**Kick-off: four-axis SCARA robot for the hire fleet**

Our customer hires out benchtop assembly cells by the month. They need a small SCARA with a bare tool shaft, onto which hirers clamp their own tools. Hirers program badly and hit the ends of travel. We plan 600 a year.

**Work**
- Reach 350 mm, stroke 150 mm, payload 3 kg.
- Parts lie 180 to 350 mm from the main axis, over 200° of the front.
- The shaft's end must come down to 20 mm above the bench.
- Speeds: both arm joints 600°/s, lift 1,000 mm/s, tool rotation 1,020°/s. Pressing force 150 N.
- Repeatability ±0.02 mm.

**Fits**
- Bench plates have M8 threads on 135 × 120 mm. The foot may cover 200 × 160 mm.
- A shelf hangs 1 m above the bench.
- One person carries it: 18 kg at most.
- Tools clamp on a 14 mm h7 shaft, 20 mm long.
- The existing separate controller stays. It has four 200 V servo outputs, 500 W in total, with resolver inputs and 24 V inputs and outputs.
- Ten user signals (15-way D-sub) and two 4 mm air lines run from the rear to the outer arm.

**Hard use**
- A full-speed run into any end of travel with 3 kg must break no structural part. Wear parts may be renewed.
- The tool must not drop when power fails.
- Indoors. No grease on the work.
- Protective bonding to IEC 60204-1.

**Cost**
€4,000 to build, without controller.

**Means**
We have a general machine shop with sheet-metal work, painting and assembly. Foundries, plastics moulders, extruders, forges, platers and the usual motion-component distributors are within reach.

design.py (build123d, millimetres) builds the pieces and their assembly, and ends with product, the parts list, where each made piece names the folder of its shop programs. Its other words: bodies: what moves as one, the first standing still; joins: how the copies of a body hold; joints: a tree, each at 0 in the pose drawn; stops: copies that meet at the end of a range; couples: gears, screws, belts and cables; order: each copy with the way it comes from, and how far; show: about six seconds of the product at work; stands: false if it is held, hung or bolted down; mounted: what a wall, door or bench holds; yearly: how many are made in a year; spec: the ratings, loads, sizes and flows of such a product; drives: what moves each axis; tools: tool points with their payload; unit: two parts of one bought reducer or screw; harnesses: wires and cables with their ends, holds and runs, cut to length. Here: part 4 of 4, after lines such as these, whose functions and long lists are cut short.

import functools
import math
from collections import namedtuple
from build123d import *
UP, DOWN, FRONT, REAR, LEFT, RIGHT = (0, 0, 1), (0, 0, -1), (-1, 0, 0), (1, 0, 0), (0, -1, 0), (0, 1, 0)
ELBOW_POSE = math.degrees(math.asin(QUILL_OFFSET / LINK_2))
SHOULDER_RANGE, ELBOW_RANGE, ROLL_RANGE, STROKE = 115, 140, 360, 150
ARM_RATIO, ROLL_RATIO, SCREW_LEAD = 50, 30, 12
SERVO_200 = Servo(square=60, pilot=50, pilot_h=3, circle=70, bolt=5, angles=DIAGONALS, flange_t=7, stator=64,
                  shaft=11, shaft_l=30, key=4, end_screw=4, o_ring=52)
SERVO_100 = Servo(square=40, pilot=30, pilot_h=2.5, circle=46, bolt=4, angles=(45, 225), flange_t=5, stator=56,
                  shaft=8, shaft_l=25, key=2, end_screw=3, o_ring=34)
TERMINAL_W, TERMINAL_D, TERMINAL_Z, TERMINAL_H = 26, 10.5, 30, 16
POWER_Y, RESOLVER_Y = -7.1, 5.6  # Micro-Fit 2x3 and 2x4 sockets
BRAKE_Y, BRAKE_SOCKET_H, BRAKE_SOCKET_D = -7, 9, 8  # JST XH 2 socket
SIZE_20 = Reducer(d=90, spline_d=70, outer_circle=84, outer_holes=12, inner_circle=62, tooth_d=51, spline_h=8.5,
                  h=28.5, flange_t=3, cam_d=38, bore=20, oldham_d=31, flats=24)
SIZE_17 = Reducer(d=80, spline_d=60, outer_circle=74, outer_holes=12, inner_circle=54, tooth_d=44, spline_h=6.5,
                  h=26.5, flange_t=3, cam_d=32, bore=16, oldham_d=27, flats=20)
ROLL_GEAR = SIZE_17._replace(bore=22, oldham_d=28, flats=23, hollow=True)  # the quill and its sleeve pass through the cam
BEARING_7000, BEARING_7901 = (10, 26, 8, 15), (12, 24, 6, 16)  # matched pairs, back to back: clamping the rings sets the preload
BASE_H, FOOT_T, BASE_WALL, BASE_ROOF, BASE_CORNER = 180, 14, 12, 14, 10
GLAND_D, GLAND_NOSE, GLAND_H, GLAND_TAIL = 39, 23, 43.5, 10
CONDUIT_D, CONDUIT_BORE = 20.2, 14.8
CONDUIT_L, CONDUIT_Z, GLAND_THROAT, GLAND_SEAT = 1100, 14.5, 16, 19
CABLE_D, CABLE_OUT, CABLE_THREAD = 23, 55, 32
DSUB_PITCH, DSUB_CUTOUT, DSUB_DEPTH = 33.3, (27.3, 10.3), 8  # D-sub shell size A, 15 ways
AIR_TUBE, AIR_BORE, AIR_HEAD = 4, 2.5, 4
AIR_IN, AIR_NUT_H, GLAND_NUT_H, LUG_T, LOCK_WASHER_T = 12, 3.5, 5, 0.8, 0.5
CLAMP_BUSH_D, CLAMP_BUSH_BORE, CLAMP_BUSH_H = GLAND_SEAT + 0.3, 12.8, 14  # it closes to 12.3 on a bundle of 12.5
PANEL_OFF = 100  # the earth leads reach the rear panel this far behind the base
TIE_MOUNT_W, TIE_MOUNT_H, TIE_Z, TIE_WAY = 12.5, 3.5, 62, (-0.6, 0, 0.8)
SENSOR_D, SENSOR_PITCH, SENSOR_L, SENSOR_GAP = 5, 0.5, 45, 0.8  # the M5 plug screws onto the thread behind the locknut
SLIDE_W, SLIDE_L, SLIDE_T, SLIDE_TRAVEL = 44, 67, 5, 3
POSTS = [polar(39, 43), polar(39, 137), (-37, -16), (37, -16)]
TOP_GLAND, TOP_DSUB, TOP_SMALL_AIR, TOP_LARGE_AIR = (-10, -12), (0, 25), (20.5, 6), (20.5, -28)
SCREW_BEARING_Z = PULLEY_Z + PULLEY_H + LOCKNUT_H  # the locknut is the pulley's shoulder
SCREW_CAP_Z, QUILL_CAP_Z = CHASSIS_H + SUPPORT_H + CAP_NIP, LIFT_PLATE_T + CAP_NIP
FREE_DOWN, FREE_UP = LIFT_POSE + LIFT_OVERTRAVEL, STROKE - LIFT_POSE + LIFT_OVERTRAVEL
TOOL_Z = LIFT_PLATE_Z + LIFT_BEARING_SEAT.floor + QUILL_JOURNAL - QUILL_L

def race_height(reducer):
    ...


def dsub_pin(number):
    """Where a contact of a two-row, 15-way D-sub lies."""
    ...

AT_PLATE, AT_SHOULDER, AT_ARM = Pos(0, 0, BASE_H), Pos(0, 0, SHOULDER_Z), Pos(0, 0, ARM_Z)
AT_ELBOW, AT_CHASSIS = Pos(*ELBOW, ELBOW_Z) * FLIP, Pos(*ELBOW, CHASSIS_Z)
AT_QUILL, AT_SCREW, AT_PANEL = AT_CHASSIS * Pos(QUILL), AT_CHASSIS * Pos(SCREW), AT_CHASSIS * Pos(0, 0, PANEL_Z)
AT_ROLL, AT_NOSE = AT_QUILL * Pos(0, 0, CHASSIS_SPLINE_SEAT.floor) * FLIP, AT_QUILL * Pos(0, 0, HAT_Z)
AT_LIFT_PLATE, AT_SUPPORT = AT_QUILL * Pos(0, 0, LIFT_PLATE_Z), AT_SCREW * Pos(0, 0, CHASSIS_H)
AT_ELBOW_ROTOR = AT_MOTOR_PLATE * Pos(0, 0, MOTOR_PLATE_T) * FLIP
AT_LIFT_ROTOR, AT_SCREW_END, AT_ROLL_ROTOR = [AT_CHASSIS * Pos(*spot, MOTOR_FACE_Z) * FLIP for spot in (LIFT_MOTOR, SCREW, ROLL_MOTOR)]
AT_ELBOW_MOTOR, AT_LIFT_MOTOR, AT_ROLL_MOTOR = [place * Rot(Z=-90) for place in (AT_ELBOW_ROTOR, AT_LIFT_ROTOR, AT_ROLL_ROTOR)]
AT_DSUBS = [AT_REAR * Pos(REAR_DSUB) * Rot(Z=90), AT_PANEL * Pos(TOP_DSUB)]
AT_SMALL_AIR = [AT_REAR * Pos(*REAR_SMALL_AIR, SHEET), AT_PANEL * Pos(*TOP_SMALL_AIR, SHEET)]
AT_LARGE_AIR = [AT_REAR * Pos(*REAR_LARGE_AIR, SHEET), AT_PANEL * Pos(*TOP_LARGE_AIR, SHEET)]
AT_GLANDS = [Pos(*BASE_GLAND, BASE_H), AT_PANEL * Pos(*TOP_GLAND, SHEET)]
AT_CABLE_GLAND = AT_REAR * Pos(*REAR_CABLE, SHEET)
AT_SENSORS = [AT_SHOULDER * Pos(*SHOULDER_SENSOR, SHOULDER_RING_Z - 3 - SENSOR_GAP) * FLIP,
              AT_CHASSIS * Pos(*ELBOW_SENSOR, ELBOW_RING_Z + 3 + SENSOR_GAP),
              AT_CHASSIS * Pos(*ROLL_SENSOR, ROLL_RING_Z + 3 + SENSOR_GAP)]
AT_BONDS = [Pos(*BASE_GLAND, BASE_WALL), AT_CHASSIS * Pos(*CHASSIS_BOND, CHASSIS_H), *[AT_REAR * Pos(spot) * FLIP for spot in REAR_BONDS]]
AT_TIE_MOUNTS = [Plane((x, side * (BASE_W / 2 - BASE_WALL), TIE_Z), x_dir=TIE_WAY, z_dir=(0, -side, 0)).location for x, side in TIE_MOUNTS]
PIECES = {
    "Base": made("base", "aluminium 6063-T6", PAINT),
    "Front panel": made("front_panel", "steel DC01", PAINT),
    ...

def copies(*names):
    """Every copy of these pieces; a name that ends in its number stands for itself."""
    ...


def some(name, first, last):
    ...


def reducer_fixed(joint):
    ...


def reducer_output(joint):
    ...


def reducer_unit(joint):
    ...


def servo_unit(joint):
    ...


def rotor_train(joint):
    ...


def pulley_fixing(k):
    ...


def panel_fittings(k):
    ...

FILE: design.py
BODIES = {
    "base": copies("Base"),
    "shoulder rotor": rotor_train("Shoulder"),
    "inner arm": copies("Inner arm", "Shoulder housing", "Shoulder stop screw", "Shoulder home target", "Housing dowel", "Stop pin",
                        "Stop bush", "Stop spring", "Stop lug", "Stop dowel-2", *some("Stop pad", 3, 4),
                        *reducer_output("Shoulder"), "Shoulder output O-ring", "Shoulder output screw",
                        *reducer_output("Elbow"), "Elbow output O-ring", "Elbow output screw", "Elbow home target"),
    "outer arm": copies("Outer arm chassis", "Elbow flange", "Flange dowel", "Flange screw", *reducer_fixed("Elbow"), "Elbow spline O-ring",
                        "Elbow spline screw", "Elbow motor", "Elbow resolver", "Elbow motor screw", "Motor slide", "Slide screw",
                        "Lift motor", "Lift brake", "Lift resolver", "Lift motor screw", "Roll motor", "Roll resolver", "Roll motor screw",
                        "Lift belt", "Roll belt", "Upper sleeve bearing outer ring", *reducer_fixed("Roll"), "Roll spline O-ring",
                        "Roll spline screw", "Screw support", "Support dowel", "Support screw", "Screw bearing outer ring", "Screw bearing cap-1",
                        *some("Cap screw", 1, 4), "Lift damper-1", *some("Home sensor", 2, 3), *some("Sensor nut", 2, 3), "Earth screw-2",
                        "Earth lock washer-2", *some("Earth lock washer", 6, 9), "Cable clamp bush-2", "Elbow motor O-ring", "Cover nut",
                        "Elbow motor plate", "Motor plate O-ring", "Motor plate screw",
                        "Panel post", "User panel", "Post screw", "Conduit gland-2", "Conduit gland nut", *panel_fittings(2),
                        "Cover", "Cover screw", "Cover side screw"),
    "elbow rotor": rotor_train("Elbow"),
    "lift rotor": copies("Lift rotor", "Lift motor pulley", "Lift pulley flange-1", *pulley_fixing(1)),
    "ball screw": copies("Ball screw", "Lift pulley", *some("Lift pulley flange", 2, 3), *pulley_fixing(2), "Screw bearing inner ring",
                         "Screw locknut"),
    "carriage": copies("Lift plate", "Ball nut", "Ball nut screw", "Quill bearing outer ring", "Bearing cap-1", *some("Cap screw", 5, 8)),
    "quill": copies("Quill", "Stop collar", "Collar screw", "Collar circlip", "Lift damper-2", "Quill bearing inner ring", "Quill locknut"),
    "nose": copies("Nose flange", "Spline nut", "Spline nut screw", *reducer_output("Roll"), "Roll output O-ring", "Roll output screw",
                   "Roll home target", "Lower sleeve bearing outer ring", "Sleeve wave spring", "Sleeve bearing O-ring"),
    "roll sleeve": copies("Roll sleeve", "Roll Oldham ring", "Roll wave generator", "Upper sleeve bearing inner ring",
                          "Lower sleeve bearing inner ring", "Sleeve pulley", *some("Roll pulley flange", 2, 3), "Pulley set screw"),
    "roll rotor": copies("Roll rotor", "Roll pulley", "Roll pulley flange-1", *pulley_fixing(3)),
}

JOINS = [
    *[[dowel, "Base-1", "press"] for dowel in copies("Plate dowel")],
    *[[dowel, "Outer arm chassis-1", "press"] for dowel in copies("Support dowel")],
    *[[dowel, "Shoulder housing-1", "press"] for dowel in copies("Housing dowel", "Stop dowel-2")], ["Stop dowel-1", "Base-1", "press"],
    ["Flange dowel-1", "Elbow flange-1", "press"],
    *[[flange, pulley, "press"] for pulley, flanges in (
        ("Lift motor pulley-1", ["Lift pulley flange-1"]), ("Lift pulley-1", some("Lift pulley flange", 2, 3)),
        ("Roll pulley-1", ["Roll pulley flange-1"]), ("Sleeve pulley-1", some("Roll pulley flange", 2, 3))) for flange in flanges],
    *[[f"Cable clamp bush-{k}", f"Conduit gland-{k}", "press"] for k in (1, 2)],  # pushed in round the wires
    *[[nut, "User panel-1", "press"] for nut in copies("Cover nut")],  # clinched
    *[[stud, "Rear panel-1", "press"] for stud in copies("Panel earth stud")],  # clinched
    ["Upper sleeve bearing inner ring-1", "Roll sleeve-1", "press"], ["Lower sleeve bearing inner ring-1", "Roll sleeve-1", "press"],
    *[[mount, "Base-1", "glue"] for mount in copies("Tie mount")],
    ["Lift damper-1", "Screw bearing cap-1", "glue"], ["Lift damper-2", "Stop collar-1", "glue"],
    *[[pad, "Shoulder buffer-1", "glue"] for pad in some("Stop pad", 1, 2)], *[[pad, "Stop lug-1", "glue"] for pad in some("Stop pad", 3, 4)],
]


# ================================================================ Order of assembly
def first(*names):
    return {"put": copies(*names)}


def put(side, travel, *names):
    return {"put": [name for name in names if name[0] == "@"] or copies(*names), "from": side, "travel": travel}


def group(name, *steps):
    return {"group": name, "steps": list(steps)}


def bearing_rings(place, k=1):
    return f"{place} bearing inner ring-{k}", f"{place} bearing outer ring-{k}"


def flanged_pulley(name, pulley, flange, k):
    return group(name, first(pulley), put(DOWN, 10, f"{flange}-{k}"), put(UP, 15, f"{flange}-{k + 1}"))


def looped(belt):
    """An endless belt, its other end still free, is spread and slipped over a flange of the driven pulley."""
    return {"put": copies(belt), "in_place": "opened"}


def tensioned(drive, travel):
    """At the slack end of its slots a motor is lowered, its pulley's open end into the belt's loop; then it is slid out."""
    return {"put": [drive], "path": [[-SLIDE_TRAVEL / 2, 0, 0], [0, 0, travel]]}


def hub_steps(joint, side):
    return [put(side, 60, f"{joint} {name}") for name in ("hub", "Oldham ring", "wave generator", "hub washer", "shaft screw")]


def pulley_steps(pulley, k):
    key, washer, screw = pulley_fixing(k)
    return [put(REAR, 30, key), put(DOWN, 30, pulley), put(DOWN, 10, washer), put(DOWN, 15, screw)]


def fitting_steps(k, outside, inside):
    socket, screw_a, screw_b, small, small_nut, large, large_nut = panel_fittings(k)
    return [put(inside, 20, socket), put(outside, 15, screw_a, screw_b), put(outside, 25, small, large), put(inside, 20, small_nut, large_nut)]


ORDER = [
    group("shoulder servo", first(*servo_unit("Shoulder")), put(REAR, 40, "Shoulder key")),
    group("shoulder drive", first(*reducer_unit("Shoulder")), put(DOWN, 20, "Shoulder home target"), put(DOWN, 10, "Shoulder spline O-ring"),
          put(DOWN, 20, "Shoulder plate"), put(DOWN, 45, "Shoulder spline screw"), put(DOWN, 50, "Home sensor-1"), put(DOWN, 30, "Sensor nut-1"),
          put(DOWN, 25, "Shoulder motor O-ring"), put(DOWN, 55, "@shoulder servo"), put(DOWN, 100, "Shoulder motor screw"),
          *hub_steps("Shoulder", UP)),
    group("buffer", first("Shoulder buffer"), put(LEFT, 30, "Stop pad-1"), put(RIGHT, 30, "Stop pad-2")),
    group("stop lug", first("Stop lug"), put(RIGHT, 30, "Stop pad-3"), put(LEFT, 30, "Stop pad-4")),
    group("shoulder bell", first("Shoulder housing"), put(DOWN, 20, "Stop dowel-2"), put(DOWN, 20, "@stop lug"),
          put(DOWN, 40, "Shoulder stop screw"), put(UP, 15, "Housing dowel")),
    group("inner arm", first("Inner arm"), put(RIGHT, 30, "Stop pin-1"), put(RIGHT, 35, "Stop bush-1"), put(LEFT, 95, "Stop spring"),
          put(LEFT, 30, "Stop pin-2"), put(LEFT, 35, "Stop bush-2")),
    group("motor plate", first("Elbow motor plate"), {"put": ["Motor plate O-ring-1"], "in_place": "opened"}, put(UP, 10, "Elbow motor O-ring")),
    group("elbow servo", first(*servo_unit("Elbow")), put(REAR, 30, "Elbow key"), put(DOWN, 35, "@motor plate"), put(UP, 90, "Elbow motor screw"),
          *hub_steps("Elbow", DOWN)),
    group("elbow gear", first(*reducer_unit("Elbow")), put(UP, 20, "Elbow home target"), put(UP, 10, "Elbow spline O-ring"),
          put(UP, 15, "Elbow flange"), put(UP, 30, "Elbow spline screw"), put(UP, 15, "Flange dowel")),
    group("nose", first("Nose flange"), put(UP, 25, "Sleeve wave spring"), put(UP, 25, "Sleeve bearing O-ring")),
    group("roll input", first("Roll sleeve"), put(UP, 60, "Roll Oldham ring"), put(UP, 60, "Roll wave generator"),
          put(UP, 50, *bearing_rings("Upper sleeve")), put(DOWN, 15, *bearing_rings("Lower sleeve"))),
    group("roll gear", first(*reducer_unit("Roll")), put(UP, 20, "Roll home target"), put(UP, 10, "Roll spline O-ring"), put(UP, 30, "@roll input"),
          put(DOWN, 10, "Roll output O-ring"), put(DOWN, 25, "@nose"), put(DOWN, 85, "Roll output screw")),
    group("lift motor pulley", first("Lift motor pulley"), put(UP, 15, "Lift pulley flange-1")),
    flanged_pulley("screw pulley", "Lift pulley", "Lift pulley flange", 2),
    group("roll motor pulley", first("Roll pulley"), put(UP, 15, "Roll pulley flange-1")),
    flanged_pulley("sleeve pulley", "Sleeve pulley", "Roll pulley flange", 2),
    group("lift drive", first(*servo_unit("Lift"), "Lift brake"), put(DOWN, 35, "Motor slide-1"), put(UP, 110, "Lift motor screw"),
          *pulley_steps("@lift motor pulley", 1)),
    group("roll drive", first(*servo_unit("Roll")), put(DOWN, 35, "Motor slide-2"), put(UP, 90, "Roll motor screw"),
          *pulley_steps("@roll motor pulley", 3)),
    group("screw bearings", first("Screw support"), put(UP, 25, *bearing_rings("Screw", 1)), put(UP, 25, *bearing_rings("Screw", 2)),
          put(UP, 10, "Screw bearing cap-1"), put(UP, 15, *some("Cap screw", 1, 4)), put(UP, 10, "Lift damper-1")),
    group("quill bearings", first("Lift plate"), put(UP, 25, *bearing_rings("Quill", 1)), put(UP, 25, *bearing_rings("Quill", 2)),
          put(UP, 10, "Bearing cap-1"), put(UP, 15, *some("Cap screw", 5, 8))),
    group("lift unit", first("Ball screw", "Ball nut"), put(UP, 100, "@quill bearings"), put(DOWN, 180, "Ball nut screw"),
          put(DOWN, 65, "@screw bearings"), put(DOWN, 40, "Screw locknut"), *pulley_steps("@screw pulley", 2), looped("Lift belt")),
    group("stop collar", first("Stop collar"), put(UP, 10, "Lift damper-2")),
    group("user panel", first("User panel"), put(DOWN, 10, "Cover nut"), *fitting_steps(2, UP, DOWN),
          put(UP, 35, "Conduit gland-2"), put(DOWN, 20, "Conduit gland nut"), put(DOWN, 25, "Cable clamp bush-2")),
    group("outer arm", first("Outer arm chassis"), put(UP, 15, "Support dowel"), put(DOWN, 20, "@elbow gear"), put(UP, 60, "Flange screw"),
          put(DOWN, 55, "@roll gear"), put(UP, 60, "Roll spline screw"),
          put(UP, 70, *some("Home sensor", 2, 3)), put(UP, 50, *some("Sensor nut", 2, 3)),
          put(UP, 45, "@sleeve pulley"), put(FRONT, 35, "Pulley set screw"), looped("Roll belt"),
          tensioned("@roll drive", 60), put(UP, 120, *some("Slide screw", 4, 6)),
          put(UP, 120, "@lift unit"), put(UP, 250, "Support screw"), tensioned("@lift drive", 260), put(UP, 250, *some("Slide screw", 1, 3)),
          put(DOWN, 300, "Quill", "Spline nut"), put(UP, 90, "Quill locknut"), put(DOWN, 140, "Spline nut screw"),
          put(DOWN, 55, "@stop collar"), {"put": ["Collar circlip-1"], "in_place": "opened"}, put(RIGHT, 30, "Collar screw"),
          put(DOWN, 10, "Elbow output O-ring"), put(UP, 250, "Earth lock washer-2"), put(UP, 250, "Panel post")),
    first("Base"), put(UP, 15, "Plate dowel", "Stop dowel-1"), put(REAR, 15, "Earth stud"),
    put(RIGHT, 15, "Tie mount-1"), put(LEFT, 15, *some("Tie mount", 2, 3)),
    put(UP, 190, "Earth lock washer-1"), put(UP, 190, "Earth screw-1"),
    put(UP, 110, "@shoulder drive"), put(UP, 70, "Plate screw"), put(UP, 60, "@buffer"), put(UP, 70, "Buffer screw"),
    put(UP, 10, "Shoulder output O-ring"), put(UP, 50, "@shoulder bell"), put(UP, 20, "@inner arm"), put(UP, 60, "Shoulder output screw"),
    put(UP, 180, "@outer arm"), put(DOWN, 50, "Elbow output screw"), put(UP, 300, "@elbow servo"), put(UP, 280, "Motor plate screw"),
    put(UP, 150, "@user panel"), put(UP, 150, *some("Earth lock washer", 6, 9)), put(UP, 150, "Post screw"), put(UP, 250, "Earth screw-2"),
    # The conduit's lower end is still free: the cover is lowered over it, and only then is it led into the base and plugged.
    put(UP, 290, "Cover"), put(UP, 160, "Cover screw"), put(LEFT, 20, "Cover side screw"),
    put(UP, 60, "Conduit gland-1"), put(DOWN, 25, "Cable clamp bush-1"),
    # The three earth lugs are nutted and tested while the rear panel stands off behind the base, its inner face in view.
    group("rear panel", first("Rear panel"), put(REAR, 15, "Panel earth stud"), *fitting_steps(1, REAR, FRONT), put(REAR, 35, "Cable gland"),
          put(FRONT, 20, "Cable gland nut"), put(FRONT, 15, *some("Earth lock washer", 3, 5)), put(FRONT, 15, "Panel earth nut")),
    put(REAR, PANEL_OFF, "@rear panel"), put(REAR, 15, *some("Panel screw", 5, 8)),
    put(FRONT, 30, "Front panel"), put(FRONT, 15, *some("Panel screw", 1, 4)),
]


def point(frame, x=0, y=0, z=0):
    return [round(value, 3) for value in (frame * Pos(x, y, z)).position]


def heading(frame, way):
    return [round(value, 3) for value in (frame * Pos(way)).position - frame.position]


# ================================================================ Wiring
# Every rail comes from the separate controller, which fuses it, through the robot cable:
#   motor power  200 V three-phase, one servo amplifier a motor: shoulder 1.6 A (4.8 peak); elbow, lift, roll 1 A (3 peak)
#   resolvers    7 V excitation, sine and cosine, 0.05 A, in three twisted pairs
#   brake        24 V 0.3 A from the brake output; the brake closes without power
#   sensors      24 V 0.02 A; the shoulder's, the elbow's and the roll's home sensors, each to an input
# Each motor and each resolver has a screened cable of its own; its drain passes every plug and is earthed at the amplifier.
# The lift creeps to its upper damper, which tells the turn, and takes the next resolver zero as its datum.
# The controller's two-channel stop circuit cuts motor power and the brake output.
# Motors, base, rear panel and chassis each have an earth wire. The user panel is bonded through its posts and serrated washers,
# the front panel through its bare countersinks, and the inner arm, which holds no wire, through the preloaded rollers.
# Ten user wires and two air tubes run from the rear panel to the user panel.
# All that goes through the conduit is unplugged in the base, and the plugs pass the gland's hole one by one.
Line = namedtuple("Line", "plug cores floor_cable arm_cable")  # a core is net, pin, colour, amps; a cable is kind, diameter
MOTORS = {"shoulder": (AT_PLATE, SERVO_200, 1.6), "elbow": (AT_ELBOW_MOTOR, SERVO_100, 1),
          "lift": (AT_LIFT_MOTOR, SERVO_100, 1), "roll": (AT_ROLL_MOTOR, SERVO_100, 1)}
PHASES = [("U", 1, "red"), ("V", 2, "white"), ("W", 3, "black")]
WINDINGS = [("R1", 1, "white"), ("R2", 2, "green"), ("S1", 3, "red"), ("S3", 4, "black"), ("S2", 5, "yellow"), ("S4", 6, "blue")]
SENSOR_LEADS = [("+24V", 1, "brown"), ("0V", 3, "blue"), ("HOME", 4, "black")]  # IEC 60947-5-2; pin 2 is free
USER_COLOURS = ("brown", "red", "orange", "yellow", "green", "blue", "violet", "grey", "white", "black")
SENSED = ("shoulder", "elbow", "roll")
IN_BASE = "Cable clamp bush-1"  # after this step the conduit's wires hang in the base
ON_STUDS = "Earth lock washer-5"  # after this step the earth lugs go on the open rear panel
EARTHED = "Panel earth nut-3"  # after this step the panel is brought closer and the base is plugged up


def cores_of(name, leads, amps):
    return [(f"{name} {net}", pin, colour, amps) for net, pin, colour in leads]


LINES = {
    **{f"{joint} power": Line("Micro-Fit 2x3", cores_of(joint, PHASES, amps) + cores_of(joint, [("PE", 4, "green-yellow"), ("power screen", 5, "bare")], 0),
                              ("4x0.5 screened 600 V cable", 6.4), ("4x0.2 screened PTFE 600 V robot cable", 3.3))
       for joint, (frame, servo, amps) in MOTORS.items()},
    **{f"{joint} resolver": Line("Micro-Fit 2x4", cores_of(joint, WINDINGS, 0.05) + cores_of(joint, [("resolver screen", 7, "bare")], 0),
                                 ("6x0.14 screened twisted-pair cable", 5.9), ("6x0.05 screened twisted-pair robot cable", 3))
       for joint in MOTORS}}
ARM_LINES = {name: line for name, line in LINES.items() if not name.startswith("shoulder")}
# The outer arm's 24 V wires: net, pin in the head, colour, amps.
CONTROL_WIRES = [(net, f"{joint} sensor.{pin}", colour, amps) for joint in SENSED[1:] for net, pin, colour, amps in cores_of(f"{joint} sensor", SENSOR_LEADS, 0.02)]
CONTROL_WIRES += [("brake +24V", "brake.1", "yellow", 0.3), ("brake 0V", "brake.2", "white", 0.3)]
# Inline plug pairs stand in a row across the base, motor power at one side and signals at the other.
PAIR_X, PAIR_Z, PAIR_PITCH, USER_PAIR, FAN_Z = 60, 96, 9.5, (88, 14, 108), -GLAND_TAIL - 2
PAIRS = {name: (plug, (PAIR_X, (k - len(ARM_LINES) / 2) * PAIR_PITCH, PAIR_Z))
         for k, (name, plug) in enumerate([*[(name, line.plug) for name, line in ARM_LINES.items()], ("control", "DF11 2x4")])}
PAIRS["user"] = ("Micro-Fit 2x5", USER_PAIR)


def end_at(copy, by, frame, spot, out, row=None, **given):
    return {"on": copy, "by": by, "at": point(frame, *spot), "out": heading(frame, out), **({"row": heading(frame, row)} if row else {}), **given}

def motor_end(name, **given):
    joint, use = name.split()
    frame, servo, amps = MOTORS[joint]
    spot = ((servo.square + TERMINAL_D) / 2, POWER_Y if use == "power" else RESOLVER_Y, -TERMINAL_Z)
    return end_at(f"{joint.title()} motor-1", LINES[name].plug, frame, spot, DOWN, RIGHT, keyed="axis marker", **given)


def sensor_end(joint, **given):
    k = SENSED.index(joint)
    return end_at(f"Home sensor-{k + 1}", "M5 4", AT_SENSORS[k], (0, 0, SENSOR_L), UP, keyed="axis marker", **given)


def lug_end(k, out, **given):
    return end_at(f"Earth lock washer-{k}", "ring M4", AT_BONDS[k - 1], (0, 0, LOCK_WASHER_T), out, UP, **given)


def user_end(k):
    frame = AT_DSUBS[k - 1]
    pins = {str(pin): point(frame, *dsub_pin(pin), -DSUB_DEPTH) for pin in range(1, len(USER_COLOURS) + 1)}
    return end_at(f"User socket-{k}", "solder", frame, (0, 0, -DSUB_DEPTH), DOWN, pins=pins)


def pair_end(name, other, out):
    plug, spot = PAIRS[name]
    return {"by": plug, "at": list(spot), "out": out, "row": REAR, "mates": f"{other}.{name} pair", "keyed": "axis marker",
            "fitted_in_place": True, "after": EARTHED}


def cable(kind, d, start, end, cores, first_pin=0):
    return {"kind": kind, "d": d, "from": start, "to": end,
            "cores": [[net, str(first_pin + pin), str(pin), colour, amps] for net, pin, colour, amps in cores]}


def in_head(*spots):
    return [point(AT_CHASSIS, *spot) for spot in spots]


def robot_cable():
    """Ten cables and an earth wire in one sleeve, 3.5 m to the controller; only its stub is drawn."""
    pairs = [name for name in PAIRS if name != "user"]
    ends = {"controller": {"by": "open", "at": point(AT_CABLE_GLAND, z=CABLE_OUT), "out": FRONT},
            **{name: motor_end(name, after=EARTHED) for name in ("shoulder power", "shoulder resolver")},
            "shoulder sensor": sensor_end("shoulder", after=EARTHED), "panel earth": lug_end(3, RIGHT),
            **{f"{name} pair": pair_end(name, "Machine harness", DOWN) for name in pairs}}
    lines = [(*line.floor_cable, f"{name} pair" if name in ARM_LINES else name, line.cores) for name, line in LINES.items()]
    lines += [("3x0.14 cable", 3.5, "shoulder sensor", cores_of("shoulder sensor", SENSOR_LEADS, 0.02)),
              ("8x0.14 cable", 4.9, "control pair", [(net, pin, colour, amps) for pin, (net, to, colour, amps) in enumerate(CONTROL_WIRES, 1)])]
    sleeve_z, outlet_z = CABLE_OUT - 2, GLAND_H / 2
    holds = {"sleeve": {"at": point(AT_CABLE_GLAND, z=sleeve_z), "along": FRONT},
             "outlet": {"by": "Cable gland-1", "at": point(AT_CABLE_GLAND, z=outlet_z), "along": FRONT},
             "fan": {"at": point(AT_CABLE_GLAND, z=FAN_Z), "along": FRONT}}
    tied = [(end, d) for kind, d, end, cores in lines if end.startswith("shoulder")]
    for k, ((end, d), frame) in enumerate(zip(tied, AT_TIE_MOUNTS), 1):
        holds[f"{end} tie"] = {"tie": f"Tie mount-{k}", "at": point(frame, z=TIE_MOUNT_H + d / 2), "along": TIE_WAY, "after": EARTHED}
    runs = [["controller", CABLE_OUT - sleeve_z, "sleeve"],
            {"via": ["sleeve", sleeve_z - outlet_z, "outlet", outlet_z - FAN_Z, "fan"], "cover": "grey sleeve"},
            ["fan", 81, "shoulder power tie", 88, "shoulder power"],
            ["fan", 82, "shoulder resolver tie", 90, "shoulder resolver"],
            ["fan", 140, [30, 26, 38], "shoulder sensor tie", 90, "shoulder sensor"],
            ["fan", 75, [92, 22, 40], "panel earth"],
            *[["fan", length, f"{name} pair"] for name, length in zip(pairs, (85, 81, 79, 78, 79, 81, 90))]]
    return {"name": "Robot cable", "after": ON_STUDS, "ends": ends, "holds": holds, "runs": runs,
            "wires": [["PE", f"controller.{8 * len(lines) + 1}", "panel earth.1", "1.5 mm2 green-yellow"]],
            "cables": [cable(f"grey {kind}", d, "controller", end, cores, 8 * k) for k, (kind, d, end, cores) in enumerate(lines)]}


def machine_harness():
    """Made on the bench with its conduit, both glands and the user panel; the housings go on after threading."""
    brake_socket = ((SERVO_100.square + BRAKE_SOCKET_D) / 2, BRAKE_Y, -SERVO_100.stator - BRAKE_SOCKET_H)
    ends = {**{name: motor_end(name) for name in ARM_LINES}, **{f"{joint} sensor": sensor_end(joint) for joint in SENSED[1:]},
            "brake": end_at("Lift brake-1", "JST XH 2", AT_LIFT_MOTOR, brake_socket, DOWN, RIGHT),
            "arm earth": lug_end(2, LEFT), "panel earth": lug_end(5, LEFT, after=ON_STUDS), "top user": user_end(2),
            **{f"{name} pair": pair_end(name, "User lead" if name == "user" else "Robot cable", UP) for name in PAIRS}}
    cables = [cable(*line.arm_cable, f"{name} pair", name, line.cores) for name, line in ARM_LINES.items()]
    for size, places in (("small", AT_SMALL_AIR), ("large", AT_LARGE_AIR)):
        ends[f"rear {size} air"] = end_at(f"{size.title()} air bulkhead-1", "fitting", places[0], (0, 0, -AIR_IN), DOWN, after=EARTHED)
        ends[f"top {size} air"] = end_at(f"{size.title()} air bulkhead-2", "fitting", places[1], (0, 0, -AIR_IN), DOWN)
        cables.append({"kind": f"PU hose {AIR_TUBE}x{AIR_BORE}", "d": AIR_TUBE, "from": f"rear {size} air", "to": f"top {size} air"})
    wires = [[net, f"control pair.{pin}", to, f"0.08 mm2 {colour} flex", amps] for pin, (net, to, colour, amps) in enumerate(CONTROL_WIRES, 1)]
    wires += user_wires("user pair", "top user") + [["PE", "panel earth.1", "arm earth.1", "0.75 mm2 green-yellow PTFE flex"]]
    clamp_z, nose_z = CLAMP_BUSH_H / 2 - GLAND_TAIL, (CONDUIT_Z + GLAND_H) / 2
    holds = {"base gland": {"by": "Conduit gland-1", "at": point(AT_GLANDS[0], z=nose_z), "along": UP, "after": IN_BASE},
             "top gland": {"by": "Conduit gland-2", "at": point(AT_GLANDS[1], z=nose_z), "along": DOWN},
             "base clamp": {"by": "Cable clamp bush-1", "at": point(AT_GLANDS[0], z=clamp_z), "along": UP, "after": IN_BASE},
             "top clamp": {"by": "Cable clamp bush-2", "at": point(AT_GLANDS[1], z=clamp_z), "along": DOWN},
             "sensor tie": {"tie": "Panel post-3", "at": point(AT_CHASSIS, POSTS[2][0], POSTS[2][1] - 4.5, 112), "along": DOWN},
             "base branch": {"at": point(AT_GLANDS[0], z=-BASE_ROOF - 2), "along": UP},
             "head branch": {"at": point(AT_PANEL, *TOP_GLAND, -18), "along": DOWN}}
    runs = [
        *[["base branch", length, f"{name} pair"] for name, length in zip(PAIRS, (85, 80, 80, 80, 80, 80, 90, 55))],
        ["base branch", 129, [88, -14, 134], "rear small air"],
        ["base branch", 90, [86, -18, 120], "rear large air"],
        ["base branch", 180, [86, -4, 110], [84, -12, 72], [102, -26, 70], "panel earth"],
        ["base branch", 13, "base clamp", nose_z - clamp_z, "base gland"],
        # Conduit and wires are clamped in the same two glands, with the arm straight, and twist as one along the whole length.
        {"via": ["base gland", CONDUIT_L, [115, -2, 480], [60, -8, 715], [-85, -12, 790], [-210, -12, 680], "top gland"],
         "cover": f"grey conduit {CONDUIT_BORE}"},
        ["top gland", nose_z - clamp_z, "top clamp", 17, "head branch"],
        ["head branch", 105, *in_head((-6, 22, 98)), "elbow power"],
        ["head branch", 110, *in_head((4, 22, 98)), "elbow resolver"],
        ["head branch", 70, "lift power"],
        ["head branch", 65, "lift resolver"],
        ["head branch", 55, *in_head((-20, -20, 122), (-28, -26, 126)), "brake"],
        ["head branch", 70, "roll power"],
        ["head branch", 80, "roll resolver"],
        ["head branch", 105, *in_head((-4, 25, 100)), "elbow sensor"],
        ["head branch", 45, "sensor tie", 92, *in_head((-52, -27, 86), (-80, -27.5, 86)), "roll sensor"],
        ["head branch", 125, *in_head((18, -8, 96), (31, -6, 60)), "arm earth"],
        ["head branch", 70, *in_head((-6, 6, 119)), "top user"],
        ["head branch", 70, *in_head((5, -2, 116)), "top small air"],
        ["head branch", 69, *in_head((5, -20, 116)), "top large air"],
    ]
    return {"name": "Machine harness", "after": "@user panel", "ends": ends, "holds": holds, "runs": runs, "wires": wires, "cables": cables}


def user_wires(start, end):
    return [[f"user {pin}", f"{start}.{pin}", f"{end}.{pin}", f"0.2 mm2 {colour} PTFE flex", 0.5] for pin, colour in enumerate(USER_COLOURS, 1)]


HARNESSES = [
    machine_harness(), robot_cable(),
    {"name": "User lead", "after": ON_STUDS, "ends": {"rear user": user_end(1), "user pair": pair_end("user", "Machine harness", DOWN)},
     "runs": [["rear user", 75, [98, 28, 112], [92, 22, 84], "user pair"]], "wires": user_wires("rear user", "user pair")},
    {"name": "Base earth lead", "after": "Earth lock washer-1", "ends": {"base": lug_end(1, FRONT), "panel": lug_end(4, RIGHT, after=ON_STUDS)},
     "runs": [["base", 180, [52, 6, 16], [34, -12, 16], [55, -28, 17], [92, -24, 22], "panel"]],
     "wires": [["PE", "panel.1", "base.1", "1.5 mm2 green-yellow"]]},
]


# ================================================================ Product
def hinge(name, on, moves, frame, limits=None):
    return {"name": name, "type": "hinge", "on": on, "moves": moves, "at": point(frame), "axis": UP, **({"range": limits} if limits else {})}


product = {
    "name": "Four-axis SCARA robot, 350 mm reach, 150 mm stroke",
    "yearly": 600,
    "pieces": PIECES,
    "bodies": BODIES,
    "joins": JOINS,
    "joints": [
        hinge("shoulder", "base", "inner arm", AT_SHOULDER * Pos(0, 0, race_height(SIZE_20)), [-SHOULDER_RANGE, SHOULDER_RANGE]),
        hinge("elbow", "inner arm", "outer arm", AT_ELBOW * Pos(0, 0, race_height(SIZE_17)),
              [round(side * ELBOW_RANGE - ELBOW_POSE, 1) for side in (-1, 1)]),
        {"name": "lift", "type": "slide", "on": "outer arm", "moves": "carriage", "at": point(AT_LIFT_PLATE), "axis": UP,
         "range": [-FREE_DOWN, FREE_UP]},  # damper to damper; the controller keeps to the stroke, 3 mm clear of each
        hinge("roll", "carriage", "quill", AT_LIFT_PLATE * Pos(0, 0, QUILL_CAP_Z - BEARING_7901[2]), [-ROLL_RANGE, ROLL_RANGE]),
        hinge("shoulder rotor", "base", "shoulder rotor", AT_PLATE),
        hinge("elbow rotor", "outer arm", "elbow rotor", AT_ELBOW_ROTOR),
        hinge("ball screw", "outer arm", "ball screw", AT_SCREW * Pos(0, 0, SCREW_BEARING_Z + BEARING_7000[2])),
        hinge("lift rotor", "outer arm", "lift rotor", AT_LIFT_ROTOR),
        hinge("nose", "outer arm", "nose", AT_ROLL * Pos(0, 0, race_height(ROLL_GEAR))),
        hinge("roll sleeve", "outer arm", "roll sleeve", AT_ROLL),
        hinge("roll rotor", "outer arm", "roll rotor", AT_ROLL_ROTOR),
    ],
    # Shoulder and elbow meet their cushioned stops just past their ranges; the roll has none.
    "stops": [{"joint": "lift", "at": -FREE_DOWN, "between": ["Ball nut-1", "Lift damper-1"]},
              {"joint": "lift", "at": FREE_UP, "between": ["Lift damper-2", "Spline nut-1"]}],
    # Each couple is written from the axis back to its motor; the power runs the other way
    "couples": [
        {"follows": "shoulder rotor", "drive": "shoulder", "ratio": -ARM_RATIO, "between": copies("Shoulder wave generator", "Shoulder flexspline"), "unit": True},
        {"follows": "elbow rotor", "drive": "elbow", "ratio": ARM_RATIO, "between": copies("Elbow wave generator", "Elbow circular spline"), "unit": True},
        {"follows": "ball screw", "drive": "lift", "ratio": -360 / SCREW_LEAD, "between": copies("Ball screw", "Ball nut"), "unit": True},
        {"follows": "lift rotor", "drive": "ball screw", "between": copies("Lift motor pulley", "Lift pulley"), "belt": "Lift belt-1"},
        {"follows": "nose", "drive": "roll", "ratio": 1, "between": copies("Spline nut", "Quill"), "unit": True},  # a ball spline
        {"follows": "roll sleeve", "drive": "nose", "ratio": -ROLL_RATIO, "between": copies("Roll wave generator", "Roll flexspline"), "unit": True},
        {"follows": "roll rotor", "drive": "roll sleeve", "between": copies("Roll pulley", "Sleeve pulley"), "belt": "Roll belt-1"},
    ],
    # 0.64 and 0.32 N m motors, three times that at peak, at 5000 rpm (roll 5100); reducers at 70 %, the screw at 90 %.
    # The shoulder's and the roll's peaks are held within their reducers' limits.
    "drives": [
        {"joint": "shoulder", "by": copies("Shoulder motor", "Shoulder rotor"), "rated": 22, "peak": 56, "speed": 600},
        {"joint": "elbow", "by": copies("Elbow motor", "Elbow rotor"), "rated": 11, "peak": 33, "speed": 600},
        {"joint": "lift", "by": copies("Lift motor", "Lift rotor"), "rated": 150, "peak": 450, "speed": 1000, "brake": True},
        {"joint": "roll", "by": copies("Roll motor", "Roll rotor"), "rated": 6, "peak": 9, "speed": 1020},
    ],
    "tools": [{"on": "Quill-1", "at": point(AT_QUILL, z=TOOL_Z), "payload_kg": 3}],
    "harnesses": HARNESSES,
    "order": ORDER,
    "show": [
        {"move": {"shoulder": 50, "elbow": 45, "lift": 40, "roll": -90}, "seconds": 1.1},
        {"move": {"lift": -85}, "seconds": 0.6},
        {"move": {"lift": 40}, "seconds": 0.6},
        {"move": {"shoulder": -70, "elbow": -100, "roll": 270}, "seconds": 1.6},
        {"move": {"lift": -85}, "seconds": 0.6},
        {"move": {"lift": 40}, "seconds": 0.6},
        {"move": {"shoulder": 0, "elbow": 0, "lift": 0, "roll": 0}, "seconds": 1.1},
    ],
    "stands": False,
    "mounted": ["Base-1"],
    "spec": {"grams": 15000,
             "size": [553, 165, None], "volts": 200, "watts": 500,
             "loads": [{"on": "Quill-1", "newtons": 150, "way": UP, "at": point(AT_QUILL, z=TOOL_Z)}]},
}
